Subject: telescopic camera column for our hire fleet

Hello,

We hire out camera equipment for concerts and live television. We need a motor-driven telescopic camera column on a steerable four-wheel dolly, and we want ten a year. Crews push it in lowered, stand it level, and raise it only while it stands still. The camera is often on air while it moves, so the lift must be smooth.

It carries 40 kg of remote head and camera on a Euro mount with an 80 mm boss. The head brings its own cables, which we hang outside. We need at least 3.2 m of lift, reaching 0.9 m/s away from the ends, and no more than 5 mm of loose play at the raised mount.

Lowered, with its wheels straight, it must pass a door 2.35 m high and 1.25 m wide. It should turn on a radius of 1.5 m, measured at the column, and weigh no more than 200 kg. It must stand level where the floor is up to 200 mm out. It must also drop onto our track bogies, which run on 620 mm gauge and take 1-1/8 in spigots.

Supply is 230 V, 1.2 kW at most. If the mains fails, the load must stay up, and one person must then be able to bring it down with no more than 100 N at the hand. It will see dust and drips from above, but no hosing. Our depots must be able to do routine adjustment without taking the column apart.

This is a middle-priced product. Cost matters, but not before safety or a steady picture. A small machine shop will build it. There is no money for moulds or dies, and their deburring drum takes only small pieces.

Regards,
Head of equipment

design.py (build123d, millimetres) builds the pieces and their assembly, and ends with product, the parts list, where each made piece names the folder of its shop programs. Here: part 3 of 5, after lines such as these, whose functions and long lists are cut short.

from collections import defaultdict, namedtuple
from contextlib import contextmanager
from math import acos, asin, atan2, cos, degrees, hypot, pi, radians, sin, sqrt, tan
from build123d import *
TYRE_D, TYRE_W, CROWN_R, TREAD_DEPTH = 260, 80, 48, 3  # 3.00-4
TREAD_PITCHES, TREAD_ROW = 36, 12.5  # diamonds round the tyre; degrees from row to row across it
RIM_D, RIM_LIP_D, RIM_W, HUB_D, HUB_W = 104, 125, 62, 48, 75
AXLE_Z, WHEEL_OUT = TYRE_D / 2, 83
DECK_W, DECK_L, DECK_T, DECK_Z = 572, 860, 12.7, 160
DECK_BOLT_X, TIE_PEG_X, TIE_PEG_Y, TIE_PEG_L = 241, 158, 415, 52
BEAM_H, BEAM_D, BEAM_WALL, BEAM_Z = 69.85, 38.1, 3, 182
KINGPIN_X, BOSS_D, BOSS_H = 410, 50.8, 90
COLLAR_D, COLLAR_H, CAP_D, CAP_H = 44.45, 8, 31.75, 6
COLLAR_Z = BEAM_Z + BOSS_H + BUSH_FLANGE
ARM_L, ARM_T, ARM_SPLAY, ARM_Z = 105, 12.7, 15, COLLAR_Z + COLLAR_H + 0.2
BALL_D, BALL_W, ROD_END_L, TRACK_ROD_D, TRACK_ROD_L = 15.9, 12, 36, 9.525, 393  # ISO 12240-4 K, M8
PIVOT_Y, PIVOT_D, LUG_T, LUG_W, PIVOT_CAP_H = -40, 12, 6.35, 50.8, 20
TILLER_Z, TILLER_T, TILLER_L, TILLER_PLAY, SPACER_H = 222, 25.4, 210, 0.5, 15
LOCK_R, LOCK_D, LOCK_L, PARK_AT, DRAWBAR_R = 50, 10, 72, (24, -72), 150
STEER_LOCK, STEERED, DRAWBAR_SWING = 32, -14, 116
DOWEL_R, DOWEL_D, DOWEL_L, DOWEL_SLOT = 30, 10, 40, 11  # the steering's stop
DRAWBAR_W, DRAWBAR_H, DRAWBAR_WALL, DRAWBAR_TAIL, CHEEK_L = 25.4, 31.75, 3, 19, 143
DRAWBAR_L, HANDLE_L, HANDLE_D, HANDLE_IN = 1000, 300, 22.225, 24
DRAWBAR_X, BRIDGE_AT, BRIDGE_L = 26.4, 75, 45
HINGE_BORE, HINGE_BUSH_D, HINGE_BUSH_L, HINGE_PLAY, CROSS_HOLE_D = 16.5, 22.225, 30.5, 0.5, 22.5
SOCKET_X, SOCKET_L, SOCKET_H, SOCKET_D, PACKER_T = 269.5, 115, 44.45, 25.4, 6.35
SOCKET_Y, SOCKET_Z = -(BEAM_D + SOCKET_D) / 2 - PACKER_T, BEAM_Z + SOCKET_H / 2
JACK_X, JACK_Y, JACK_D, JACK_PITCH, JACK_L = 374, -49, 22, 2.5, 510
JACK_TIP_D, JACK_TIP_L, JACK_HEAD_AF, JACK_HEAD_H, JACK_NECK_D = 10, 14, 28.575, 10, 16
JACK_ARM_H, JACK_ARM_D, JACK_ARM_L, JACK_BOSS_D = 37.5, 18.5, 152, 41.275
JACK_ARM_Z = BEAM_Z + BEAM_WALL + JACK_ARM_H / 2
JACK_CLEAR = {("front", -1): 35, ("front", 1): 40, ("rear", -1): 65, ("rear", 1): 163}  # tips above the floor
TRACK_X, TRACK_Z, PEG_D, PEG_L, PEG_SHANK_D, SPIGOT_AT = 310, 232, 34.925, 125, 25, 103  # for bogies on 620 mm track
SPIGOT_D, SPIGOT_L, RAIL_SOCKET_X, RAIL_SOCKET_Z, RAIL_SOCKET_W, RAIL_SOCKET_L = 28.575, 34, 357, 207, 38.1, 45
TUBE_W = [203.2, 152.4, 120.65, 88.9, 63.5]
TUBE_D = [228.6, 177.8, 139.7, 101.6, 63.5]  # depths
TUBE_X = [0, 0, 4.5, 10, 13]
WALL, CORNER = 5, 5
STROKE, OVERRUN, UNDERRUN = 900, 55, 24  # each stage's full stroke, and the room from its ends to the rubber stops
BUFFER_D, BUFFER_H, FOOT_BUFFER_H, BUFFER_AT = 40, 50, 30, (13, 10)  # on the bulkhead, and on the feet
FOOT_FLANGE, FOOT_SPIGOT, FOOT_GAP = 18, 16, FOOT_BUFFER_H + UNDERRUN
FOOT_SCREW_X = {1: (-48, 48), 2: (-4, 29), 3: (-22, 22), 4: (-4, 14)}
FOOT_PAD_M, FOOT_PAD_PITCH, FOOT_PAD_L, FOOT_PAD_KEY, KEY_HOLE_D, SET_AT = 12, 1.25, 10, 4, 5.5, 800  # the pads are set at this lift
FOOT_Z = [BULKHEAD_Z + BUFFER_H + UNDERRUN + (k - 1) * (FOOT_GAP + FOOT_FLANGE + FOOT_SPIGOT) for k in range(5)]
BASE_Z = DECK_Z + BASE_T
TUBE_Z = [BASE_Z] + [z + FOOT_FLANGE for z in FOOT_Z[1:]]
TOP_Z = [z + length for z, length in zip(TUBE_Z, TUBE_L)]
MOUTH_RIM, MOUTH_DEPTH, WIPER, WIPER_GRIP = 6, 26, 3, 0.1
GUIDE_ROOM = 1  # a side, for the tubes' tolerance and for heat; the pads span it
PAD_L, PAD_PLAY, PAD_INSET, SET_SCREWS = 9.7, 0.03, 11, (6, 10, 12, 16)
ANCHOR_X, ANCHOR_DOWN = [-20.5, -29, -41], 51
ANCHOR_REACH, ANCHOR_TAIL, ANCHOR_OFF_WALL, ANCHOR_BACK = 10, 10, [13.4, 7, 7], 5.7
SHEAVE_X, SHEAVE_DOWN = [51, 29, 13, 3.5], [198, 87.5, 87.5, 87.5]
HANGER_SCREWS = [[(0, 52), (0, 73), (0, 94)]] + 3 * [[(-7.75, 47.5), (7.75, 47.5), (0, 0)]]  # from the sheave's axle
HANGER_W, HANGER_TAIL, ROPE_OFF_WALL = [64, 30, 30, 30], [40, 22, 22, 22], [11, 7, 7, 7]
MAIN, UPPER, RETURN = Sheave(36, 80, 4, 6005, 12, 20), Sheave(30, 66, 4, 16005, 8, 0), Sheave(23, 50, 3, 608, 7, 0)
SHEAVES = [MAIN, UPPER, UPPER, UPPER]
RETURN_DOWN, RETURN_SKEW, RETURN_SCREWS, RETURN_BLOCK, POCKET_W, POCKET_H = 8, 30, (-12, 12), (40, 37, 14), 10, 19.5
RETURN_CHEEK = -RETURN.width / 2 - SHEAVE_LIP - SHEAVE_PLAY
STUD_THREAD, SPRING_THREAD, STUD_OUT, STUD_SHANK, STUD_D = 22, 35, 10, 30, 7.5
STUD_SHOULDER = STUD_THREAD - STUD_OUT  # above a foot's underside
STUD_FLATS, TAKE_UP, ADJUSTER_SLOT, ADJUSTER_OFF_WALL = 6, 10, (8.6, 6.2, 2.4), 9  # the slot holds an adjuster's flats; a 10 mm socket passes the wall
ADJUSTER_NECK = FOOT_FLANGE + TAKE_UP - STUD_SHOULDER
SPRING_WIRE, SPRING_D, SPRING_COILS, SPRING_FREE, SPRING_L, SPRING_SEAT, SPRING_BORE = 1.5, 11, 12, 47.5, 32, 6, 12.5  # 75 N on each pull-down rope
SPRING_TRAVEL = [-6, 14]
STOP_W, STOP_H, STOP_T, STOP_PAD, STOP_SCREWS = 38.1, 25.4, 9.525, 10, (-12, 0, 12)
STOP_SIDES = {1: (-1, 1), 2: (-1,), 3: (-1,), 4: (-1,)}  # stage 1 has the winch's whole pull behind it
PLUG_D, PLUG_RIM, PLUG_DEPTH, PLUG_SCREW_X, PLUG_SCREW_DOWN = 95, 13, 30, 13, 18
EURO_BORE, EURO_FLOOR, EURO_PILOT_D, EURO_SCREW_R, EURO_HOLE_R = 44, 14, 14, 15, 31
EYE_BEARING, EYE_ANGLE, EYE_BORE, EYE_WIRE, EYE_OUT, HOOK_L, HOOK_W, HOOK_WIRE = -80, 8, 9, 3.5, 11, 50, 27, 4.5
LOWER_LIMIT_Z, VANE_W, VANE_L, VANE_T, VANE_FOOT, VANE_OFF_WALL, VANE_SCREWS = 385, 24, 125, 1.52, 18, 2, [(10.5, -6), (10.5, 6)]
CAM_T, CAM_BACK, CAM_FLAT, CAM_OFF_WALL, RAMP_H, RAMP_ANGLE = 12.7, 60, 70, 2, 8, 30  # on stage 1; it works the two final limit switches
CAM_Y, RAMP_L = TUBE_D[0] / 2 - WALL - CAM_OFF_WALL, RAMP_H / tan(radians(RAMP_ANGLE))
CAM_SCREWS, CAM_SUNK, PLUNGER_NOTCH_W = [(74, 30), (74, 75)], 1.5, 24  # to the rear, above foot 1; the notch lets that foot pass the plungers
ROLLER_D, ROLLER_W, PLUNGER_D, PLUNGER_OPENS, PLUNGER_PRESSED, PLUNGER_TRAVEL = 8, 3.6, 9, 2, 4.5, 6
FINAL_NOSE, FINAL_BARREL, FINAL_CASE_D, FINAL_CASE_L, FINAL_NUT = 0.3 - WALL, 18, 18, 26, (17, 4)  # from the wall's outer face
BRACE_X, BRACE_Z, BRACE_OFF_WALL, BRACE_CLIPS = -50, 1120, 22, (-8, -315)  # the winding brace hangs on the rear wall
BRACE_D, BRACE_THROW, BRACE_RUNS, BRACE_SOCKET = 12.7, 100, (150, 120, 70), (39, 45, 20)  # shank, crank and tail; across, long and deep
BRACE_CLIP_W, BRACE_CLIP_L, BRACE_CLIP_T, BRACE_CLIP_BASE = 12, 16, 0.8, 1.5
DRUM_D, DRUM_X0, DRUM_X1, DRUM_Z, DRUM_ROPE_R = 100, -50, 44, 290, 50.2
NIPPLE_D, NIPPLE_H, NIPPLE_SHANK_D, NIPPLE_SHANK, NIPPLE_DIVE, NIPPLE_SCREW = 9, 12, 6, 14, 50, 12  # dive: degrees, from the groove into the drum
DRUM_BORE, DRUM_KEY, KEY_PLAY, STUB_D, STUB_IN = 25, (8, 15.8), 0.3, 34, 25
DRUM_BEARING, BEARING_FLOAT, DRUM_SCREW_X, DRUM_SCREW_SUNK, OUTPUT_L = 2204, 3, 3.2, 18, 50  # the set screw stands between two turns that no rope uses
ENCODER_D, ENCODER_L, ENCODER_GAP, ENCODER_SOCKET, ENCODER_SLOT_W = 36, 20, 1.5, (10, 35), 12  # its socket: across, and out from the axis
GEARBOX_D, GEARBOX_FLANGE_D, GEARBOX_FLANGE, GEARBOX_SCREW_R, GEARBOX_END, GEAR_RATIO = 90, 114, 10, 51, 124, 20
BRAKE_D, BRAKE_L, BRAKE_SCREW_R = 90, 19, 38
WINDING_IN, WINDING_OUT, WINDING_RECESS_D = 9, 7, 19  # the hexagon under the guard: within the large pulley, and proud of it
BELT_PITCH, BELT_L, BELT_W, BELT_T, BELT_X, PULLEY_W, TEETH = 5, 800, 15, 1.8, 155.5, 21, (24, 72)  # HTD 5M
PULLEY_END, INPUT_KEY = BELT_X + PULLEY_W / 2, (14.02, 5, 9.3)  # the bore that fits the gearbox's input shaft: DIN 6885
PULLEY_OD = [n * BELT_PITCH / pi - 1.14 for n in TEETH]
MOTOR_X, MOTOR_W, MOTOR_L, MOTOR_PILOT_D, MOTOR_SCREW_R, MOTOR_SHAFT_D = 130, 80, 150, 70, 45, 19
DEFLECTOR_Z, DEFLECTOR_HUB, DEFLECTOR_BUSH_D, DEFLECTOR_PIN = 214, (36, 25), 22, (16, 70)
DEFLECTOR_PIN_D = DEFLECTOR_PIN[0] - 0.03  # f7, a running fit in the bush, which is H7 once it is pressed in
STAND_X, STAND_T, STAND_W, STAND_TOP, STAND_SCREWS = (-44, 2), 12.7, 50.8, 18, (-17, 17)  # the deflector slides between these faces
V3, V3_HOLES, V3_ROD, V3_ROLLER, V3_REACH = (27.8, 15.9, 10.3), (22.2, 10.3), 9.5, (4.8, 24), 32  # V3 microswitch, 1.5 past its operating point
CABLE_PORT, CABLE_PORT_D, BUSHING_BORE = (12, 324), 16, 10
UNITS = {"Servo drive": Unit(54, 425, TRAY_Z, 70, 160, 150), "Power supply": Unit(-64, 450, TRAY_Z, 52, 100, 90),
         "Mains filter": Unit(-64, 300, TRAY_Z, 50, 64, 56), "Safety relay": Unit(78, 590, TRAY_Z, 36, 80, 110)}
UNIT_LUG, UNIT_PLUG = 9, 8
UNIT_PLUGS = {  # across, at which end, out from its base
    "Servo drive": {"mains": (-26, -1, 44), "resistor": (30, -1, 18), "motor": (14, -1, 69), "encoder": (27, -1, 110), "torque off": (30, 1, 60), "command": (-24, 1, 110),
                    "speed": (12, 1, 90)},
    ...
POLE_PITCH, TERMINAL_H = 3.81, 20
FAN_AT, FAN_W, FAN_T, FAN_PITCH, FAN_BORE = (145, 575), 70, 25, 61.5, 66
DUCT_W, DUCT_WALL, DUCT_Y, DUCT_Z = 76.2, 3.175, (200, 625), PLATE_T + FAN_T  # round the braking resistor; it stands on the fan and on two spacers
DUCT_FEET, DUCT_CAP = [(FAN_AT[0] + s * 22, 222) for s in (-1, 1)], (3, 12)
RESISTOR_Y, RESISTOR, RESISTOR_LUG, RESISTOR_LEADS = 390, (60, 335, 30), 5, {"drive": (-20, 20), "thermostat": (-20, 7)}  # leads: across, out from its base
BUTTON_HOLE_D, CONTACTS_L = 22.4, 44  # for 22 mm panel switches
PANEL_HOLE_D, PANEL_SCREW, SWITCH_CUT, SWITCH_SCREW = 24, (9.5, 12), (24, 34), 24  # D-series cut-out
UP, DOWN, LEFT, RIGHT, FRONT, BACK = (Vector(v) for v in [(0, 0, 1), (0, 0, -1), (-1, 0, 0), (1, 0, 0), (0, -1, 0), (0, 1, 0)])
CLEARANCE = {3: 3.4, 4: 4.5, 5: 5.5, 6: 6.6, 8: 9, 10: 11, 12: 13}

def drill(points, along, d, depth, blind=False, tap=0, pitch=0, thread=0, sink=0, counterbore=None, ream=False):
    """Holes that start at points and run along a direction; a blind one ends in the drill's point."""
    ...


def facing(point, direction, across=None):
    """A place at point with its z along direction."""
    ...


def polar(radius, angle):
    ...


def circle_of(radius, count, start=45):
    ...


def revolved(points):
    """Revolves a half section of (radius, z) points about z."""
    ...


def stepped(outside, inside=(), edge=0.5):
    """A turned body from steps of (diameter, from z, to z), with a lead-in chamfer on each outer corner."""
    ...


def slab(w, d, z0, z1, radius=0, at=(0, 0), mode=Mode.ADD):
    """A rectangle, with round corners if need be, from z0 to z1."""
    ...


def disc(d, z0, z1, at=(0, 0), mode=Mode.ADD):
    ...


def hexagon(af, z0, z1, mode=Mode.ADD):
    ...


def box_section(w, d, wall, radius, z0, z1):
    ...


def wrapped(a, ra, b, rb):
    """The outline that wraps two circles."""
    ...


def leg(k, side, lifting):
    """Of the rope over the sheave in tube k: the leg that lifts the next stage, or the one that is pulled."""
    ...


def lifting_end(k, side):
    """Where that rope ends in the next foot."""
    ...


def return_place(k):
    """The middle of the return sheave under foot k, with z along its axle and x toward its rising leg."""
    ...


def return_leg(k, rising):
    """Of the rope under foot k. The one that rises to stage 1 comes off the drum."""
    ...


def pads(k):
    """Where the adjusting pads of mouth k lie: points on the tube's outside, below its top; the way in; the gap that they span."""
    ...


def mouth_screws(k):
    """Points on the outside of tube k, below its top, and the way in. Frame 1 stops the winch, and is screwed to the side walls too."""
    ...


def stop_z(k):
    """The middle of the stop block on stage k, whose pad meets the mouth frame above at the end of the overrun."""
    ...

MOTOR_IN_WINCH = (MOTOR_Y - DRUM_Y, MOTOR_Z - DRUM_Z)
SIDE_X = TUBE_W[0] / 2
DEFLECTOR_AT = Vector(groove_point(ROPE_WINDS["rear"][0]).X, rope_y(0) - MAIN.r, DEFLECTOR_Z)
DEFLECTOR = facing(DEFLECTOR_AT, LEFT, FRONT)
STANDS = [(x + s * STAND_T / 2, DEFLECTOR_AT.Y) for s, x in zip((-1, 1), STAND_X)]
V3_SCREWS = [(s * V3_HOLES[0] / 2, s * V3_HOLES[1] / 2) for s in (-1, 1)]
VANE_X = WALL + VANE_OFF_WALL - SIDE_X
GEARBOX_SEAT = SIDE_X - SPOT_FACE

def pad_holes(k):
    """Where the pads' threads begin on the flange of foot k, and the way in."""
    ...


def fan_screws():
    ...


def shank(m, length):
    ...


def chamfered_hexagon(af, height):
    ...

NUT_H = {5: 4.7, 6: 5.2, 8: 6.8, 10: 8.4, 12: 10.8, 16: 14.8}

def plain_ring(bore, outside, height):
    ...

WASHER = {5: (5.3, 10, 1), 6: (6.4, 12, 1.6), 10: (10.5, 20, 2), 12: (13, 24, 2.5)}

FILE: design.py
def make_rod_end():
    """The ball's middle is the origin, and the shank points along x."""
    with BuildPart() as housing:
        disc(24, -4.5, 4.5)
        with Locations(Rot(0, 90, 0)):
            add(plain_ring(8, 12.5, ROD_END_L - 18).moved(Pos(0, 0, 18)))
            add(plain_ring(8, 16, 5).moved(Pos(0, 0, ROD_END_L - 5)))
        with Locations(Pos(9, 0, 0) * Rot(0, 90, 0)):
            Cone(4.4, 6.25, 9, align=(Align.CENTER, Align.CENTER, Align.MIN))
        Sphere(BALL_D / 2 + 0.03, mode=Mode.SUBTRACT)
    return housing.part


def make_rod_end_ball():
    with BuildPart() as ball:
        Sphere(BALL_D / 2)
        disc(BALL_D + 1, -BALL_W / 2, BALL_W / 2, mode=Mode.INTERSECT)
        disc(8, -BALL_W / 2, BALL_W / 2, mode=Mode.SUBTRACT)
    return ball.part


def tyre_section(less=0):
    """A section through the casing: a crown between two bulging walls."""
    centre, bead = TYRE_D / 2 - CROWN_R, RIM_W / 2 - less
    crown = [Vector(centre, 0) + Vector(polar(CROWN_R - TREAD_DEPTH - less, row * TREAD_ROW)) for row in (-4.2, 0, 4.2)]
    with BuildSketch(Plane.XZ) as section:
        with BuildLine():
            ThreePointArc(*crown)
            for s, shoulder in ((-1, crown[0]), (1, crown[-1])):
                ThreePointArc(shoulder, (centre + 10, s * (TYRE_W / 2 - less)), (RIM_LIP_D / 2, s * bead))
            Polyline((RIM_LIP_D / 2, bead), (RIM_D / 2 - less, bead), (RIM_D / 2 - less, -bead), (RIM_LIP_D / 2, -bead))
        make_face()
    return section.sketch


def make_tyre():
    with BuildPart() as tyre:
        revolve(tyre_section(), Axis.Z)
        revolve(tyre_section(6), Axis.Z, mode=Mode.SUBTRACT)
        centre, knobs = TYRE_D / 2 - CROWN_R, []
        for row in range(-3, 4):
            r, z = polar(CROWN_R - TREAD_DEPTH - 2, row * TREAD_ROW)
            along, across = pi * (centre + r) / TREAD_PITCHES - 1.7, CROWN_R * radians(TREAD_ROW) - 2.9
            diamond = Face(Wire.make_polygon([(along, 0), (0, across), (-along, 0), (0, -across)]))
            knob = facing((centre + r, 0, z), (r, 0, z), BACK) * Solid.extrude(diamond, (0, 0, TREAD_DEPTH + 1.6))
            knobs += [Rot(0, 0, 360 * (i + 0.25 + row % 2 / 2) / TREAD_PITCHES) * knob for i in range(TREAD_PITCHES)]
        add(knobs, clean=False)
    return tyre.part


def make_rim():
    with BuildPart() as rim:
        well, side, hub, seat = RIM_D / 2, RIM_W / 2, HUB_W / 2, HUB_W / 2 - 12
        half = [(18, seat), (20.99, seat), (20.99, hub), (HUB_D / 2, hub), (HUB_D / 2, 12), (well - 10, 4), (well - 2, 12), (well - 2, side + 2),
                (RIM_LIP_D / 2, side + 2), (RIM_LIP_D / 2, side), (well, side)]
        revolved(half + [(r, -z) for r, z in half[::-1]])
        for at in circle_of(36, 4):
            disc(9, -12, 12, at)
    return rim.part


def make_handle_grip():
    with BuildPart() as grip:
        stepped([(30, -110, 3)], [(0.97 * HANDLE_D, -110, 0), (0, 0, 3)], 1)
    return grip.part


def make_rope_stud(thread):
    """Its shoulder is at z = 0, with the thread below and the swaged shank above."""
    with BuildPart() as stud:
        revolved([(0, STUD_SHANK), (STUD_D / 2 - 1, STUD_SHANK), (STUD_D / 2, STUD_SHANK - 3), (STUD_D / 2, 0), (3, 0)] + shank(6, thread))
        for s in (-1, 1):
            slab(2, STUD_D, 19, 26, at=(s * 4, 0), mode=Mode.SUBTRACT)
    return stud.part


def make_rope_adjuster():
    """The same, with a neck between thread and shank whose flats slide in a foot's slot."""
    with BuildPart() as stud:
        top = ADJUSTER_NECK + STUD_SHANK
        revolved([(0, top), (STUD_D / 2 - 1, top), (STUD_D / 2, top - 3), (STUD_D / 2, 0), (3, 0)] + shank(6, STUD_THREAD))
        for s in (-1, 1):
            slab(STUD_D, 2, 0, ADJUSTER_NECK, at=(0, s * (STUD_FLATS / 2 + 1)), mode=Mode.SUBTRACT)
    return stud.part


def make_rope_nipple():
    """The set screw bears on its shank at the origin, and its head lies behind the screw."""
    with BuildPart() as nipple:
        stepped([(NIPPLE_SHANK_D, -NIPPLE_SHANK, 3.1), (NIPPLE_D - 0.1, 3.1, 3.1 + NIPPLE_H)])
    return nipple.part


def make_buffer(height):
    with BuildPart() as buffer:
        stepped([(8, -23, 0), (BUFFER_D, 0, height)], edge=1)
    return buffer.part


def make_winding_brace():
    """Its socket stands on z = 0, and its crank lies toward +x."""
    with BuildPart() as brace:
        (shank_l, crank_l, tail_l), (d, length, depth) = BRACE_RUNS, BRACE_SOCKET
        low, end = -shank_l - crank_l, -shank_l - crank_l - tail_l
        with BuildLine(Plane.XZ) as path:
            FilletPolyline((0, 0), (0, -shank_l), (BRACE_THROW, -shank_l), (BRACE_THROW, low), (0, low), (0, end), radius=20)
        with BuildSketch():
            Circle(BRACE_D / 2)
        sweep(path=path.line)
        stepped([(d, 0, length)], edge=1)
        hexagon(JACK_HEAD_AF + 0.3, length - depth, length, Mode.SUBTRACT)
        disc(22, low + 22, -shank_l - 22, (BRACE_THROW, 0))
        stepped([(28, end - tail_l, end)], edge=3)
    return brace.part


def make_brace_clip():
    """Its base lies on y = 0, and its jaws open toward +y."""
    with BuildPart() as clip:
        with BuildSketch():
            Rectangle(BRACE_CLIP_W, BRACE_OFF_WALL, align=(Align.CENTER, Align.MIN))
            with Locations((0, BRACE_OFF_WALL)):
                Circle(BRACE_D / 2 + BRACE_CLIP_T)
                Circle(BRACE_D / 2 - 0.2, mode=Mode.SUBTRACT)
            with Locations((0, BRACE_CLIP_BASE)):
                Rectangle(BRACE_CLIP_W - 2 * BRACE_CLIP_T, 2 * BRACE_OFF_WALL, align=(Align.CENTER, Align.MIN), mode=Mode.SUBTRACT)
        extrude(amount=BRACE_CLIP_L / 2, both=True)
        drill([(0, 0, 0)], BACK, CLEARANCE[4], BRACE_CLIP_BASE)
    return clip.part


def make_eye_bolt():
    with BuildPart() as eye:
        stepped([(5, -10, 0), (10, 0, 4)], edge=0.4)
        with Locations(Pos(0, 0, EYE_OUT) * Rot(0, 90, 0)):
            Torus((EYE_BORE + EYE_WIRE) / 2, EYE_WIRE / 2)
    return eye.part


def make_snap_hook():
    """Hangs from its origin, the middle of its wire at the narrow end."""
    with BuildPart() as hook:
        wide = (HOOK_W - HOOK_WIRE) / 2
        path = wrapped((0, -8), 8, (0, wide + HOOK_WIRE - HOOK_L), wide).outer_wire()
        with BuildSketch(Plane(origin=path @ 0, z_dir=path % 0)):
            Circle(HOOK_WIRE / 2)
        sweep(path=path)
    return hook.part


def keyed(d, z0, z1, key, height, mode=Mode.ADD):
    """A shaft with its parallel key toward +x, or a bore with its keyway."""
    disc(d, z0, z1, mode=mode)
    slab(height, key, z0, z1, at=(height / 2, 0), mode=mode)

def make_gearbox_case():
    with BuildPart() as case:
        nose, flange = DRUM_X1 + 2, SIDE_X + GEARBOX_FLANGE
        stepped([(GEARBOX_D, nose, GEARBOX_SEAT), (GEARBOX_FLANGE_D, GEARBOX_SEAT, flange), (GEARBOX_D - 2, flange, GEARBOX_END)],
                [(32.1, nose, 66), (70.2, 66, 106), (18.1, 106, GEARBOX_END)])
        drill([(*p, flange) for p in circle_of(GEARBOX_SCREW_R, 4)], DOWN, CLEARANCE[6], flange - GEARBOX_SEAT)
        drill([(*p, GEARBOX_END) for p in circle_of(BRAKE_SCREW_R, 3)], DOWN, 4, 10)
    return case.part


def make_gearbox_output():
    with BuildPart() as shaft:
        keyed(DRUM_BORE, DRUM_X1 - OUTPUT_L, DRUM_X1, DRUM_KEY[0] - 0.04, DRUM_KEY[1] - KEY_PLAY)
        disc(32, DRUM_X1, 66.1)
        disc(70, 66.1, 95)
    return shaft.part


def make_gearbox_input():
    with BuildPart() as shaft:
        seat, end = BELT_X - PULLEY_W / 2, BELT_X + PULLEY_W / 2 - 0.5
        disc(26, 95.2, 105.9)
        disc(18, 105.9, seat)
        keyed(18, GEARBOX_END + 2, seat - 2, 5.96, 11.5)
        keyed(14, seat, end, 4.96, 9)
        drill([(0, 0, end)], DOWN, 6, 16)
    return shaft.part


def make_brake_case():
    with BuildPart() as case:
        z = GEARBOX_END
        stepped([(BRAKE_D, z, z + BRAKE_L)], [(34, z, z + 3), (66, z + 3, z + 7), (30.2, z + 7, z + BRAKE_L)])
        drill([(*p, z + BRAKE_L) for p in circle_of(BRAKE_SCREW_R, 3)], DOWN, CLEARANCE[4], BRAKE_L, counterbore=(8, 5))
    return case.part


def make_brake_rotor():
    with BuildPart() as rotor:
        z = GEARBOX_END
        stepped([(30, z + 2, z + 3.1), (65, z + 3.1, z + 6.9), (30, z + 6.9, z + 16)], edge=0)
        keyed(18.02, z + 2, z + 16, 6, 11.8, Mode.SUBTRACT)
    return rotor.part


def pulley(teeth, outside):
    with BuildSketch(Plane.XY.offset(BELT_X - PULLEY_W / 2)) as wheel:
        Circle(outside / 2)
        with PolarLocations(outside / 2 - 0.6, teeth):
            Circle(1.55, mode=Mode.SUBTRACT)
    extrude(wheel.sketch, PULLEY_W)


def make_motor_pulley():
    with BuildPart() as wheel:
        pulley(TEETH[0], PULLEY_OD[0])
        for z in (BELT_X - PULLEY_W / 2, BELT_X + PULLEY_W / 2 - 1.5):
            disc(PULLEY_OD[0] + 6, z, z + 1.5)
        disc(30, MOTOR_X + 4, BELT_X - PULLEY_W / 2)
        keyed(MOTOR_SHAFT_D + 0.02, MOTOR_X, BELT_X + PULLEY_W, 6, 12.3, Mode.SUBTRACT)
    return wheel.part


def make_gearbox_pulley():
    with BuildPart() as wheel:
        pulley(TEETH[1], PULLEY_OD[1])
        with BuildSketch(Plane.XY.offset(BELT_X - 2)):
            Circle(48)
            Circle(18, mode=Mode.SUBTRACT)
        extrude(amount=PULLEY_W, mode=Mode.SUBTRACT)
        disc(40, PULLEY_END - WINDING_IN, PULLEY_END, mode=Mode.SUBTRACT)
        keyed(INPUT_KEY[0], MOTOR_X, PULLEY_END, *INPUT_KEY[1:], Mode.SUBTRACT)
    return wheel.part


def make_belt():
    with BuildPart() as belt:
        for more, mode in ((BELT_T, Mode.ADD), (0.01, Mode.SUBTRACT)):
            loop = wrapped((0, 0), PULLEY_OD[1] / 2 + more, MOTOR_IN_WINCH, PULLEY_OD[0] / 2 + more)
            extrude(Pos(0, 0, BELT_X - BELT_W / 2) * loop, BELT_W, dir=UP, mode=mode)
    return belt.part


MOTOR_PLUGS = {"power": MOTOR_X - MOTOR_L + 25, "encoder": MOTOR_X - MOTOR_L - 18}


def make_motor_case():
    with BuildPart() as case:
        back = MOTOR_X - MOTOR_L
        slab(MOTOR_W, MOTOR_W, back, MOTOR_X, 3)
        for at in circle_of(MOTOR_SCREW_R + 6, 4):
            slab(22, 22, back, MOTOR_X - 9, 5, at, Mode.SUBTRACT)
        disc(MOTOR_PILOT_D, MOTOR_X, MOTOR_X + 3)
        disc(68, back - 35, back)
        for z in MOTOR_PLUGS.values():
            slab(20, 26, z - 10, z + 10, 3, (0, MOTOR_W / 2 + 3))
        disc(22.1, back + 5, MOTOR_X + 3, mode=Mode.SUBTRACT)
        disc(41, back + 20, MOTOR_X - 20, mode=Mode.SUBTRACT)
        drill([(*p, MOTOR_X) for p in circle_of(MOTOR_SCREW_R, 4)], DOWN, CLEARANCE[5], 9)
    return case.part


def make_motor_shaft():
    with BuildPart() as shaft:
        back, end = MOTOR_X - MOTOR_L, BELT_X + PULLEY_W / 2 - 0.5
        disc(22, back + 6, MOTOR_X + 4)
        disc(40, back + 20.1, MOTOR_X - 20.1)
        keyed(MOTOR_SHAFT_D, MOTOR_X + 4, end, 5.96, 12)
        drill([(0, 0, end)], DOWN, 6, 16)
    return shaft.part


def make_encoder():
    """Its origin is its middle; its socket points down."""
    with BuildPart() as encoder:
        d, reach = ENCODER_SOCKET
        stepped([(ENCODER_D, -ENCODER_L / 2, ENCODER_L / 2)])
        with Locations(facing((0, -reach / 2, 0), FRONT)):
            Cylinder(d / 2, reach)
    return encoder.part


def make_slack_switch():
    with BuildPart() as switch:
        (w, h, t), (roller, length) = V3, V3_ROLLER
        slab(w, h, 0, t, 2.8)
        slab(12, 10, 2, t - 2, at=(-w / 2, 0))
        slab(3, V3_ROD, t / 2 - 1, t / 2 + 1, at=(5 - w / 2, V3_ROD / 2))
        with Locations(facing((0, V3_ROD, t / 2), RIGHT)):
            add(Solid.make_cylinder(0.8, V3_REACH + w / 2, Plane.XY.offset(3 - w / 2)))
            add(Solid.make_cylinder(roller / 2, length, Plane.XY.offset(V3_REACH - length / 2)))
        drill([(*p, t) for p in V3_SCREWS], DOWN, 3.1, t)
    return switch.part


def make_final_limit_case():
    """Screwed through its plate; the wall's outer face is z = 0."""
    with BuildPart() as case:
        collar, end = FINAL_BARREL + 2, FINAL_BARREL + FINAL_CASE_L
        room = collar + 2 + PLUNGER_TRAVEL
        stepped([(12, FINAL_NOSE, FINAL_BARREL), (FINAL_CASE_D, FINAL_BARREL, end)], [(PLUNGER_D + 0.05, FINAL_NOSE, collar), (PLUNGER_D + 2.1, collar, room), (0, room, end)], 0)
    return case.part


def make_final_limit_nut():
    with BuildPart() as nut:
        chamfered_hexagon(*FINAL_NUT)
        disc(12, 0, FINAL_NUT[1], mode=Mode.SUBTRACT)
    return nut.part


def make_final_limit_plunger():
    with BuildPart() as plunger:
        axle, collar = CAM_Y - PLUNGER_PRESSED + ROLLER_D / 2 - TUBE_D[0] / 2, FINAL_BARREL + 2
        stepped([(PLUNGER_D, axle, collar), (PLUNGER_D + 2, collar, collar + 2)], edge=0)
        with Locations(facing((0, 0, axle), RIGHT)):
            Cylinder(ROLLER_D / 2, ROLLER_W)
    return plunger.part


def make_limit_sensor():
    with BuildPart() as sensor:
        stepped([(18, -WALL + 0.3, 0), (24, 0, 21)], edge=1)
        hexagon(24, 0, 5)
    return sensor.part


def unit(name):
    """A module in the housing: a case with a screw lug at each end and its plugs beside the lugs."""
    u = UNITS[name]
    with BuildPart() as module:
        slab(min(u.w, 30), u.h + 4 * UNIT_LUG, 0, 2, 3)
        slab(u.w, u.h, 0, u.d, 2)
        for x, end, z in UNIT_PLUGS[name].values():
            slab(9, 2 * UNIT_PLUG, z - 6, z + 6, 1, (x, end * u.h / 2))
        if name == "Servo drive":
            for x in range(-12, 13, 6):
                slab(2.5, u.h, 5, 16, at=(x + 12, 0), mode=Mode.SUBTRACT)
        drill([(0, s * (u.h / 2 + UNIT_LUG), 2) for s in (-1, 1)], DOWN, CLEARANCE[4], 2)
    return module.part


def make_braking_resistor():
    """A ribbed case with a tapped lug at each end; both its leads leave at +y."""
    with BuildPart() as resistor:
        w, h, d = RESISTOR
        slab(w / 3, h + 4 * UNIT_LUG, 0, RESISTOR_LUG, 3)
        slab(w, h, 0, d)
        for x in range(-24, 25, 8):
            slab(4, h, d - 4, d, at=(x, 0), mode=Mode.SUBTRACT)
        for x, z in RESISTOR_LEADS.values():
            slab(9, 2 * UNIT_PLUG, z - 4, z + 4, 1, (x, h / 2))
        drill([(0, s * (h / 2 + UNIT_LUG), 0) for s in (-1, 1)], UP, 4, RESISTOR_LUG)
    return resistor.part


def make_duct_cap():
    with BuildPart() as cap:
        (rim, depth), bore = DUCT_CAP, DUCT_W - 2 * DUCT_WALL
        slab(DUCT_W, DUCT_W, 0, rim, DUCT_WALL)
        box_section(bore + 0.08, bore + 0.08, 2, 1, -depth, 0)
    return cap.part


def make_board_terminal(poles):
    """A keyed header with its plug."""
    with BuildPart() as terminal:
        slab(poles * POLE_PITCH + 1.4, 7.2, 0, 9)
        slab(poles * POLE_PITCH, 11, 9, TERMINAL_H, at=(0, 1.5))
    return terminal.part


def make_fan():
    with BuildPart() as fan:
        slab(FAN_W, FAN_W, 0, FAN_T, 4)
        disc(FAN_BORE, 0, FAN_T, mode=Mode.SUBTRACT)
        disc(28, 0, FAN_T - 1)
        with Locations((0, 0, 1.5)):
            for angle in (0, 90):
                Box(FAN_W - 2, 3, 3, rotation=(0, 0, angle))
        with Locations(*[Rot(0, 0, 360 * i / 7) * Pos(22, 0, 14) * Rot(35, 0, 0) for i in range(7)]):
            Box(19, 14, 1.2)
        drill([(x - FAN_AT[0], y - FAN_AT[1], FAN_T) for x, y in fan_screws()], DOWN, CLEARANCE[4], FAN_T)
    return fan.part


def make_panel_socket():
    """D-series flange on z = 0, body toward +z."""
    with BuildPart() as socket:
        slab(26, 31, -2.5, 0, 3.5)
        disc(PANEL_HOLE_D - 0.4, 0, 26)
        disc(19, -2.5, 14, mode=Mode.SUBTRACT)
        slab(3, 22, -2.5, 14, mode=Mode.SUBTRACT)
        disc(11, 2, 14)
        drill([(s * PANEL_SCREW[0], s * PANEL_SCREW[1], -2.5) for s in (-1, 1)], UP, CLEARANCE[3], 2.5)
    return socket.part


def make_mains_switch():
    with BuildPart() as switch:
        slab(30, 2 * SWITCH_SCREW + 10, -2.5, 0, 3)
        slab(SWITCH_CUT[0] - 0.6, SWITCH_CUT[1] - 0.6, 0, 44, 2)
        with Locations(Pos(0, 0, -2.5) * Rot(10, 0, 0)):
            Box(18, 24, 8)
        drill([(0, s * SWITCH_SCREW, -2.5) for s in (-1, 1)], UP, CLEARANCE[3], 2.5)
    return switch.part


def make_stop_button():
    with BuildPart() as button:
        stepped([(40, -30, -18), (20, -18, -6), (30, -6, 0), (22, 0, 20)], edge=2)
    return button.part


def make_reset_button():
    with BuildPart() as button:
        stepped([(22, -12, -10), (30, -10, 0), (22, 0, 20)], edge=1)
    return button.part


def make_override_switch():
    """With its key in."""
    with BuildPart() as switch:
        stepped([(30, -14, 0), (22, 0, 20)], edge=1)
        slab(2.5, 20, -36, -14, 1)
    return switch.part


def make_contact_block():
    with BuildPart() as block:
        slab(30, 42, 0, CONTACTS_L, 3)
        disc(22, 0, 18, mode=Mode.SUBTRACT)
    return block.part


def make_earth_lug():
    with BuildPart() as lug:
        disc(10, 0, 1)
        slab(5, 16, 0, 1, at=(0, 8))
        slab(5, 8, 0, 5, at=(0, 13))
        disc(5.3, 0, 1, mode=Mode.SUBTRACT)
    return lug.part


def make_cable_bushing():
    with BuildPart() as bushing:
        stepped([(CABLE_PORT_D + 0.4, -WALL - 1, 0), (CABLE_PORT_D + 4, 0, 2)], [(BUSHING_BORE, -WALL - 1, 2)])
    return bushing.part


def make_cable_clamp():
    with BuildPart() as clamp:
        slab(29, 14, 0, 7, 1)
        slab(24, 14, 1.1, 5.5, mode=Mode.SUBTRACT)
    return clamp.part


def make_cable_gland():
    with BuildPart() as gland:
        revolved([(0, -8), (6, -8), (6, 5.5), (8.4, 5.5), (8.4, 16), (7.9, 17.1), (6, 22), (0, 22)])
        hexagon(15, 0, 3.5)
        disc(6, -8, 22, mode=Mode.SUBTRACT)
    return gland.part


# ---- Putting it together: each copy gets its place, its body and its step of the order

places, bodies, joins, joints, loops, couples, stops, cables = defaultdict(list), defaultdict(list, frame=[]), [], [], [], [], [], []
followers, springs, order = [], [], []
benches = [order]


def xyz(v):
    return [round(c, 4) for c in Vector(v)]


def aim(place, direction=UP):
    return (place * Pos(direction)).position - place.position


def copy(piece, place, body="frame"):
    places[piece].append(place)
    bodies[body].append(name := f"{piece}-{len(places[piece])}")
    return name


def put(names, way=None, travel=0, **how):
    benches[-1].append({"put": names, **({"from": xyz(way), "travel": travel} if travel else {}), **how})


def fit(piece, place, body="frame", travel=0, way=UP, **how):
    """One copy, which comes in along one of its own directions."""
    name = copy(piece, place, body)
    put([name], aim(place, way), travel, **how)
    return name


def fasten(piece, points, outward, body="frame", frame=Pos(), travel=None):
    """Copies that go in side by side."""
    names = [copy(piece, frame * facing(p, outward), body) for p in points]
    put(names, aim(frame, Vector(outward)), travel or (int(piece.split("x")[-1]) + 5 if piece[-1].isdigit() and "x" in piece else 30))
    return names


@contextmanager
def bench(name):
    """What is built aside first."""
    benches.append([])
    yield
    order.append({"group": name, "steps": benches.pop()})


def join(how, first, *others):
    joins.extend([first, other, how] for other in others)


def joint(name, kind, on, place, way=UP, **more):
    joints.append({"name": name, "type": kind, "on": on, "moves": name, "at": xyz(place.position), "axis": xyz(aim(place, way)), **more})


def bearing(size, place, inner_body, outer_body, travel=15, way=UP):
    rings = [copy(f"Bearing {size} inner ring", place, inner_body), copy(f"Bearing {size} outer ring", place, outer_body)]
    put(rings, aim(place, way), travel)
    return rings


def copies(piece, shape):
    return [place * shape for place in places[piece]]


def tiller_ball(side, steer):
    x, y = polar(ARM_L, steer - 90)
    return Vector(x, PIVOT_Y + y, TILLER_Z + TILLER_T / 2 + SPACER_H + BALL_W * (1 + side / 2))


def arm_ball(side, turn):
    x, y = polar(ARM_L, turn + side * ARM_SPLAY - 90)
    return Vector(side * KINGPIN_X + x, y, ARM_Z - BALL_W / 2)


def knuckle_turn(side, steer):
    """How far the track rod turns a knuckle."""
    length, low, high = (arm_ball(side, 0) - tiller_ball(side, 0)).length, -60, 60
    for _ in range(40):
        turn = (low + high) / 2
        low, high = (low, turn) if side * ((arm_ball(side, turn) - tiller_ball(side, steer)).length - length) > 0 else (turn, high)
    return turn


def build_wheel(name, knuckle, hub):
    """hub: z runs outward along the stub axle, from the kingpin."""
    wheel = f"{name} wheel"
    with bench(wheel):
        rim = copy("Rim", hub * Pos(0, 0, WHEEL_OUT), wheel)
        put([rim, copy("Tyre", hub * Pos(0, 0, WHEEL_OUT), wheel)])
        inner = bearing(6004, hub * Pos(0, 0, WHEEL_OUT - HUB_W / 2), knuckle, wheel, way=DOWN)
        fit("Wheel spacer", hub * Pos(0, 0, WHEEL_OUT - HUB_W / 2 + 12), knuckle, 70)
        outer = bearing(6004, hub * Pos(0, 0, WHEEL_OUT + HUB_W / 2 - 12), knuckle, wheel)
    join("press", rim, inner[1], outer[1])
    put([f"@{wheel}"], aim(hub), 110)
    fit("Lock nut M16", hub * Pos(0, 0, WHEEL_OUT + HUB_W / 2), knuckle, 30)
    joint(wheel, "hinge", knuckle, hub * Pos(0, 0, WHEEL_OUT))


def build_axle(end, axle, steer):
    steering, middle = f"{end} steering", axle * Pos(0, 0, BEAM_Z + BEAM_H / 2)
    tiller = axle * Pos(0, PIVOT_Y, TILLER_Z) * Rot(0, 0, steer)
    lug_top = TILLER_T / 2 + TILLER_PLAY + LUG_T
    pivot = axle * Pos(0, PIVOT_Y, TILLER_Z)
    with bench(f"{end} axle"):
        beam = fit("Beam", middle * facing((0, 0, 0), RIGHT, BACK))
        bosses = {s: fit("Kingpin boss", axle * Pos(s * KINGPIN_X, 0, BEAM_Z) * Rot(0, 0, 90 - 90 * s), "frame", 20, RIGHT) for s in (-1, 1)}
        lugs = [fit("Pivot lug", pivot * Pos(0, 0, z), "frame", 20, FRONT) for z in (-lug_top, lug_top - LUG_T)]
        join("weld", beam, *bosses.values(), *lugs)  # MIG fillets
        for s in (-1, 1):
            socket = axle * facing((s * SOCKET_X, SOCKET_Y, SOCKET_Z), RIGHT, BACK)
            rail = axle * facing((s * RAIL_SOCKET_X, BEAM_D / 2, RAIL_SOCKET_Z), BACK, RIGHT)
            join("weld", fit("Socket packer", socket * Pos((SOCKET_D + PACKER_T) / 2, 0, 0), "frame", 20, LEFT), beam, fit("Jack socket", socket, "frame", 20, LEFT))
            join("weld", beam, fit("Rail socket", rail, "frame", 20))
        for s, hand in ((-1, "left"), (1, "right")):
            name, knuckle = f"{end} {hand}", f"{end} {hand} knuckle"
            for z, way in ((BEAM_Z + BOSS_H, UP), (BEAM_Z, DOWN)):
                join("press", bosses[s], fit("Kingpin bush", axle * facing((s * KINGPIN_X, 0, z), way), "frame", 30))
            fit("Track peg", axle * facing((s * TRACK_X, BEAM_D / 2, TRACK_Z), BACK, LEFT), "frame", 45)
            fasten("Bolt M8x25", [(s * TRACK_X, 0, BEAM_Z + BEAM_H)], UP, frame=axle)
            fit("Track spigot", axle * Pos(s * TRACK_X, BEAM_D / 2 + SPIGOT_AT, TRACK_Z - PEG_D / 2), "frame", 30, DOWN)
            jack = axle * Pos(s * JACK_X, JACK_Y, 0)
            with bench(f"{name} jack arm"):
                arm = fit("Jack arm", jack * Pos(0, 0, JACK_ARM_Z) * Rot(0, 90 - 90 * s, 0))
                join("weld", arm, fit("Jack rim", jack * Pos(0, 0, JACK_ARM_Z + JACK_ARM_H / 2), "frame", 10))  # TIG, under the rim
            put([f"@{name} jack arm"], aim(axle, RIGHT * s), 170)
            fasten("Cap screw M8x20", [(s * SOCKET_X, SOCKET_Y, BEAM_Z)], DOWN, frame=axle)
            clear = JACK_CLEAR[end, s]
            with bench(f"{name} jack"):
                screw = fit("Jack screw", jack * Pos(0, 0, clear), f"{name} jack")
                join("weld", screw, head := fit("Jack head", jack * Pos(0, 0, clear + JACK_L - JACK_HEAD_H), f"{name} jack", 15))  # TIG, round the top
            put([f"@{name} jack"], UP, 240)
            low, high = (360 * (JACK_ARM_Z + JACK_ARM_H / 2 - clear - z) / JACK_PITCH for z in (JACK_L - JACK_HEAD_H, 0))
            joint(f"{name} jack", "screw", "frame", jack * Pos(0, 0, JACK_ARM_Z), pitch=JACK_PITCH, range=[low, high], comes_out=True)
            stops.append({"joint": f"{name} jack", "at": low, "between": [head, arm]})
            king = axle * Pos(s * KINGPIN_X, 0, AXLE_Z) * Rot(0, 0, knuckle_turn(s, steer))
            hub = king * facing((0, 0, 0), RIGHT * s, BACK)
            with bench(knuckle):
                join("weld", fit("Kingpin", king, knuckle), fit("Stub axle", hub, knuckle, 30))  # MIG fillet
            put([f"@{knuckle}"], DOWN, 130)
            fit("Thrust collar", king * Pos(0, 0, COLLAR_Z - AXLE_Z), "frame", 25)
            fit("Steering arm", king * Pos(0, 0, ARM_Z + ARM_T / 2 - AXLE_Z) * Rot(0, 90 - 90 * s, 0), knuckle, 20, UP * s)
            fit("Kingpin cap", king * Pos(0, 0, ARM_Z + ARM_T - AXLE_Z), knuckle, 10)
            fasten("Countersunk screw M8x20", [(0, 0, ARM_Z + ARM_T + CAP_H - AXLE_Z)], UP, knuckle, king)
            joint(knuckle, "hinge", "frame", king * Pos(0, 0, BEAM_Z + BOSS_H / 2 - AXLE_Z))
            build_wheel(name, knuckle, hub)
        with bench(f"{end} tiller"):
            join("press", bar := fit("Tiller", tiller, steering), fit("Tiller bush", tiller * Pos(0, 0, -12.5), steering, 30))
        put([f"@{end} tiller"], aim(tiller, FRONT), 100)
        fit("Pivot pin", pivot * Pos(0, 0, -lug_top), "frame", 80, DOWN)
        join("press", bar, dowel := fit("Dowel", tiller * Pos(0, -DOWEL_R, -DOWEL_L / 2), steering, DOWEL_L + 5))
        stops.extend({"joint": steering, "at": s * STEER_LOCK - steer, "between": [dowel, lugs[0]]} for s in (-1, 1))
        fit("Pivot cap", pivot * Pos(0, 0, lug_top), "frame", 40)
        fit("Wing nut M8", pivot * Pos(0, 0, lug_top + PIVOT_CAP_H), "frame", 20)
        fit("Ball spacer", tiller * Pos(0, -ARM_L, TILLER_T / 2), steering, 10)
        for s, hand in ((-1, "left"), (1, "right")):
            rod, knuckle = f"{end} {hand} track rod", f"{end} {hand} knuckle"
            inner, outer = ((axle * Pos(p)).position for p in (tiller_ball(s, steer), arm_ball(s, knuckle_turn(s, steer))))
            along = (outer - inner).normalized()
            with bench(rod):
                fit("Track rod", facing((inner + outer) / 2, along), rod)
                for ball, way, body in ((inner, along, steering), (outer, -along, knuckle)):
                    fit("Thin nut M8", facing(ball + way * (ROD_END_L + 4), -way), rod, 25)
                    put([copy("Rod end", facing(ball, way.cross(UP).cross(way), way), rod), copy("Rod end ball", Pos(ball), body)], -way, 20)
            put([f"@{rod}"], aim(axle, FRONT), 150)
            fasten("Bolt M8x35", [outer - UP * BALL_W / 2], DOWN, knuckle)
            fasten("Lock nut M8", [outer + UP * (BALL_W / 2 + ARM_T)], UP, knuckle)
            joint(rod, "ball", steering, facing(inner, along))
            loops.append({"between": [rod, knuckle], "type": "ball", "at": xyz(outer), "axis": xyz(UP)})
        fasten("Bolt M8x75", [(0, -ARM_L, -TILLER_T / 2)], DOWN, steering, tiller)
        fasten("Lock nut M8", [(0, -ARM_L, TILLER_T / 2 + SPACER_H + 2 * BALL_W)], UP, steering, tiller)
        pin = tiller * Pos(*PARK_AT, TILLER_T / 2) if steer else pivot * Pos(0, -LOCK_R, lug_top)
        fit("Lock pin", pin, f"{end} lock pin", LOCK_L + 5)
        joint(f"{end} lock pin", "slide", steering if steer else "frame", pin, range=[0, LOCK_L + 5], loose=True)
        joint(steering, "hinge", "frame", pivot, range=[-STEER_LOCK - steer, STEER_LOCK - steer], holds_by="hand")
        for s in (-1, 1):
            fit("Deck post", axle * Pos(s * DECK_BOLT_X, 0, BEAM_Z), "frame", BEAM_H + 5, DOWN)
    put([f"@{end} axle"], UP, 60)
    bolts = [(s * DECK_BOLT_X, 0) for s in (-1, 1)]
    fasten("Washer M12", [(*p, BEAM_Z + BEAM_H) for p in bolts], UP, frame=axle)
    fasten("Bolt M12x130", [(*p, BEAM_Z + BEAM_H + 2.5) for p in bolts], UP, frame=axle)
    fasten("Washer M12", [(*p, DECK_Z - DECK_T) for p in bolts], DOWN, frame=axle)
    fasten("Lock nut M12", [(*p, DECK_Z - DECK_T - 2.5) for p in bolts], DOWN, frame=axle)
    return tiller


def build_drawbar(tiller):
    droop = asin(TILLER_Z / hypot(DRAWBAR_L, DRAWBAR_H / 2)) - atan2(DRAWBAR_H / 2, DRAWBAR_L)  # its end lies on the floor
    hinge = tiller * facing((0, -DRAWBAR_R, 0), (0, -cos(droop), -sin(droop)), RIGHT)
    handle = hinge * facing((DRAWBAR_X, 0, DRAWBAR_L - HANDLE_IN), RIGHT, BACK)
    with bench("drawbar"):
        bar = fit("Drawbar", hinge * Pos(DRAWBAR_X, 0, 0), "drawbar")
        bridge = fit("Drawbar bridge", hinge * facing((0, 0, BRIDGE_AT + BRIDGE_L / 2), LEFT, UP), "drawbar", 20)
        join("weld", bridge, bar, cheek := fit("Drawbar cheek", hinge * Pos(-DRAWBAR_X, 0, 0), "drawbar", 20, LEFT))  # MIG fillets
        for s, prong in ((1, bar), (-1, cheek)):
            join("weld", prong, fit("Hinge bush", hinge * facing((s * (TILLER_T / 2 + HINGE_PLAY), 0, 0), RIGHT * s), "drawbar", 35))  # MIG fillet, on the outer side
        join("weld", bar, tube := fit("Drawbar handle", handle, "drawbar", HANDLE_L))
        for s in (-1, 1):
            join("press", tube, fit("Handle grip", handle * facing((0, 0, s * HANDLE_L / 2), UP * s), "drawbar", 120))
    put(["@drawbar"], aim(hinge), 120)
    for s, piece in ((-1, "Bolt M16x110"), (1, "Lock nut M16")):
        fasten(piece, [(s * (TILLER_T / 2 + HINGE_PLAY + HINGE_BUSH_L), 0, 0)], RIGHT * s, "drawbar", hinge)
    joint("drawbar", "hinge", "front steering", hinge, LEFT, range=[0, DRAWBAR_SWING], holds_by="hand")


def stage(k):
    return f"stage {k}" if k else "frame"


def travel_of(k):
    """The slide on which stage k runs."""
    return f"stage {k}" if k > 1 else "lift"


def fit_sheave(name, piece, size, on, place):
    """A sheave with its bearing, whose middle is at place."""
    with bench(name):
        wheel = fit(piece, place, name)
        join("press", wheel, bearing(size.bearing, place * Pos(0, 0, -size.width / 2), on, name)[1])
    put([f"@{name}"], aim(place), 15)
    joint(name, "hinge", on, place)


def rope_ends(body, points, shoulder, underside):
    """Fixed ends: studs that come down through clearance holes, and are nutted tight on the bench."""
    fasten("Rope stud", [(*p, shoulder) for p in points], UP, body)
    fasten("Nut M6", [(*p, underside) for p in points], DOWN, body, travel=15)
    fasten("Thin nut M6", [(*p, underside - NUT_H[6]) for p in points], DOWN, body, travel=10)


def rope_adjusters(k, points):
    """From the hatch, at 100 mm of lift, a deep socket on a wobble bar and ratchet draws each rope up to 10 mm tighter, until the two of a pair pull alike. The slot holds the stud."""
    fasten("Rope adjuster", [(*p, FOOT_Z[k] + STUD_SHOULDER) for p in points], UP, stage(k), travel=50)
    fasten("Flange nut M6", [(*p, FOOT_Z[k]) for p in points], DOWN, stage(k), travel=15)


def spring_shoulder(k):
    """The height of the stud that ends the pull-down rope of stage k."""
    return FOOT_Z[k] + SPRING_SEAT + SPRING_L + STUD_OUT - SPRING_THREAD


def build_foot(k):
    body, base = stage(k), Pos(TUBE_X[k], 0, FOOT_Z[k])
    top = FOOT_Z[k] + FOOT_FLANGE + FOOT_SPIGOT
    with bench(f"foot {k}"):
        fit(f"Foot {k}", base, body)
        for points, inward in pad_holes(k):  # set with a thread locker for plastics
            fasten("Foot pad", [p - inward * (GUIDE_ROOM - PAD_PLAY) for p in points], -inward, body, base, FOOT_PAD_L + 5)
        if k < 3:
            rope_adjusters(k, [leg(k + 1, side, False) for side in (1, -1)])
        pull, seat, tensioner = return_leg(k - 1, True), FOOT_Z[k] + SPRING_SEAT, f"tensioner {k}"
        spring = fit("Rope spring", Pos(*pull, seat), body, SPRING_L)
        springs.append({"copy": spring, "from": [body, xyz((*pull, seat))], "to": [tensioner, xyz((*pull, seat + SPRING_L))]})
        fasten("Spring stud", [(*pull, spring_shoulder(k))], DOWN, tensioner, travel=70)
        fit("Washer M6", Pos(*pull, seat + SPRING_L), tensioner, 15)
        fit("Lock nut M6", Pos(*pull, seat + SPRING_L + WASHER[6][2]), tensioner, 15)
        joint(tensioner, "slide", body, Pos(*pull, seat), range=SPRING_TRAVEL, holds_by="load")  # the stud floats between its rope and its spring
        if k == 1:
            fit("Limit vane", facing((VANE_X, 0, FOOT_Z[k]), RIGHT, DOWN), body, 10, RIGHT)
            fasten("Cap screw M4x8", [(VANE_X + x, y, FOOT_Z[k] - VANE_T) for x, y in VANE_SCREWS], DOWN, body)
        if k < 4:
            stops.append({"joint": travel_of(k + 1), "at": -UNDERRUN, "between": [f"Foot {k + 1}-1", fit("Foot buffer", Pos(*BUFFER_AT, top), body, 25)]})
            place = return_place(k)
            with bench(f"return bracket {k}"):
                fit("Return bracket", place, body)
                fit_sheave(f"return sheave {k}", "Return sheave", RETURN, body, place)
                fasten("Button screw M8x20", [(0, 0, RETURN.width / 2)], UP, body, place)
            put([f"@return bracket {k}"], DOWN, 50)
            fasten("Countersunk screw M5x45", [(x, RETURN_DOWN - RETURN_BLOCK[1], RETURN_CHEEK - RETURN_BLOCK[2] / 2) for x in RETURN_SCREWS], FRONT, body, place)
    put([f"@foot {k}"], DOWN, 80)
    for side in (1, -1):
        fasten("Countersunk screw M5x16", [(x, -side * TUBE_D[k] / 2, FOOT_FLANGE + FOOT_SPIGOT / 2) for x in FOOT_SCREW_X[k]], FRONT * side, body, base)
    ends = [lifting_end(k - 1, side) for side in (1, -1)]
    if k < 3:
        rope_adjusters(k, ends)
    else:
        rope_ends(body, ends, FOOT_Z[k] + STUD_SHOULDER, FOOT_Z[k])
    if k == 1:
        fit("Limit cam", cam := facing((TUBE_W[k] / 2, 0, TUBE_Z[k]), RIGHT, BACK), body, 10)
        fasten("Countersunk screw M5x16", [(*p, CAM_T - CAM_SUNK) for p in CAM_SCREWS], UP, body, cam)
    for side in STOP_SIDES[k]:
        stop = facing((TUBE_X[k] + side * TUBE_W[k] / 2, 0, stop_z(k)), RIGHT * side, BACK * side)
        block = fit("Stop block", stop, body, 10)
        fasten("Countersunk screw M4x14", [(x, 0, STOP_T) for x in STOP_SCREWS], UP, body, stop)
        join("glue", block, pad := fit("Stop pad", stop * Pos(0, (STOP_H + STOP_PAD) / 2, 0.8), body, 10))
    stops.append({"joint": travel_of(k), "at": STROKE + OVERRUN, "between": [pad, f"Mouth frame {k}-1"]})


def build_mouth(k):
    """Sheaves and anchor go into the empty tube k, with their ropes; stage k + 1 slides in from below, and the mouth is closed."""
    body, top, size = stage(k), Pos(TUBE_X[k], 0, TOP_Z[k]), SHEAVES[k]
    for side, wall in ((1, "front"), (-1, "rear")):
        place = top * facing((side * SHEAVE_X[k], -side * (TUBE_D[k] / 2 - WALL), -SHEAVE_DOWN[k]), BACK * side, LEFT * side)
        with bench(f"{wall} hanger {k}"):
            fit("Sheave hanger" if k else "Main hanger", place, body)
            fit_sheave(f"{wall} sheave {k}", "Lifting sheave" if k else "Main sheave", size, body, place * Pos(0, 0, ROPE_OFF_WALL[k]))
            fit("Circlip", place * Pos(0, 0, ROPE_OFF_WALL[k] + size.width / 2 + 0.05), body, 10)
        put([f"@{wall} hanger {k}"], UP, SHEAVE_DOWN[k] + size.outside)
        fasten("Countersunk screw M5x16", [(x, y, -WALL) for x, y in HANGER_SCREWS[k]], DOWN, body, place)
    if k < 3:
        place = top * facing((ANCHOR_X[k], WALL - TUBE_D[k] / 2, -ANCHOR_DOWN), BACK, LEFT)
        with bench(f"anchor {k}"):
            fit("Rope anchor" if k else "Main anchor", place, body)
            fasten("Rope stud", [(-ANCHOR_REACH, -ANCHOR_TAIL, ANCHOR_OFF_WALL[k])], FRONT, body, place)
        put([f"@anchor {k}"], UP, 2 * ANCHOR_DOWN)
        fasten("Countersunk screw M6x16", [(0, 0, -WALL)], DOWN, body, place)
    put([f"@stage {k + 1}"], DOWN, TOP_Z[4] - TUBE_Z[k] + 20)
    with bench(f"mouth {k}"):
        fit(f"Mouth frame {k + 1}", top, body)
        fit(f"Wiper {k + 1}", Pos(TUBE_X[k + 1], 0, TOP_Z[k] + (MOUTH_RIM - WIPER) / 2), body, in_place="opened")  # the felt is folded into its groove
        for points, inward, gap in pads(k):
            fasten("Guide pad", [p + inward * (WALL + gap - PAD_PLAY) for p in points], -inward, body, top)
    put([f"@mouth {k}"], UP, 450)
    for points, inward in mouth_screws(k):
        fasten("Countersunk screw M5x16", points, -inward, body, top)
    joints.append({"name": travel_of(k + 1), "type": "slide", "on": body, "moves": stage(k + 1), "at": [TUBE_X[k + 1], 0, TOP_Z[k]], "axis": xyz(UP),
                   "range": [-UNDERRUN, STROKE + OVERRUN]})
    if k:
        couples.append({"follows": travel_of(k + 1), "drive": travel_of(k), "ratio": 1, "cable": True})

def set_pads():
    """With all stages in, set screws take up the play of each mouth."""
    for k in range(4):
        for points, inward, gap in pads(k):
            reach = WALL + gap - PAD_PLAY - PAD_L
            length = min(n for n in SET_SCREWS if n > reach - 0.01)
            fasten(f"Set screw M5x{length}", [p + inward * (reach - length) for p in points], -inward, stage(k), Pos(TUBE_X[k], 0, TOP_Z[k]))


def build_head():
    top = Pos(TUBE_X[4], 0, TOP_Z[4])
    fit("Top plug", top, "stage 4", PLUG_DEPTH + 5)
    for side in (1, -1):
        fasten("Countersunk screw M5x16", [(s * PLUG_SCREW_X, -side * TUBE_D[4] / 2, -PLUG_SCREW_DOWN) for s in (-1, 1)], FRONT * side, "stage 4", top)
    fit("Head mount", top * Pos(0, 0, PLUG_RIM), "stage 4", 10)
    fasten("Cap screw M6x25", [(*p, PLUG_RIM + EURO_FLOOR) for p in circle_of(EURO_SCREW_R, 4)], UP, "stage 4", top, 70)
    eye = top * Rot(0, 0, EYE_BEARING + 90) * facing((0, -PLUG_D / 2, PLUG_RIM / 2), FRONT, RIGHT)
    hang = eye * Pos(0, -(EYE_BORE - HOOK_WIRE) / 2 + 0.3, EYE_OUT) * Rot(0, 0, EYE_ANGLE)
    put(pair := [copy("Eye bolt", eye, "stage 4"), copy("Snap hook", hang, "stage 4")], aim(eye), 15)
    join("linked", *pair)


def build_deflector():
    name, pin_l, hub = "deflector sheave", DEFLECTOR_PIN[1], DEFLECTOR_HUB[1]
    stands = [fit("Deflector stand", Pos(*at, BASE_Z), "frame", 10) for at in STANDS]
    fasten("Countersunk screw M6x25", [(x, y + dy, DECK_Z) for x, y in STANDS for dy in STAND_SCREWS], DOWN)
    with bench(name):
        join("press", wheel := fit("Deflector sheave", DEFLECTOR, name), fit("Deflector bush", DEFLECTOR * Pos(0, 0, -hub / 2), name, hub + 5))
    put([f"@{name}"], UP, MAIN.outside)
    fit("Deflector pin", facing(((sum(STAND_X) - pin_l) / 2, DEFLECTOR_AT.Y, DEFLECTOR_Z), RIGHT), "frame", pin_l + 5)
    fasten("Set screw M5x10", [(*at, DEFLECTOR_Z + DEFLECTOR_PIN_D / 2 + 10) for at in STANDS], UP)
    ends = [round(DEFLECTOR_AT.X - x + s * hub / 2, 3) for s, x in zip((-1, 1), STAND_X)]
    joint(name, "turn-slide", "frame", DEFLECTOR, range={"slide": sorted(ends)})
    stops.extend({"joint": f"{name}.slide", "at": end, "between": [wheel, stand]} for end, stand in zip(ends, stands))
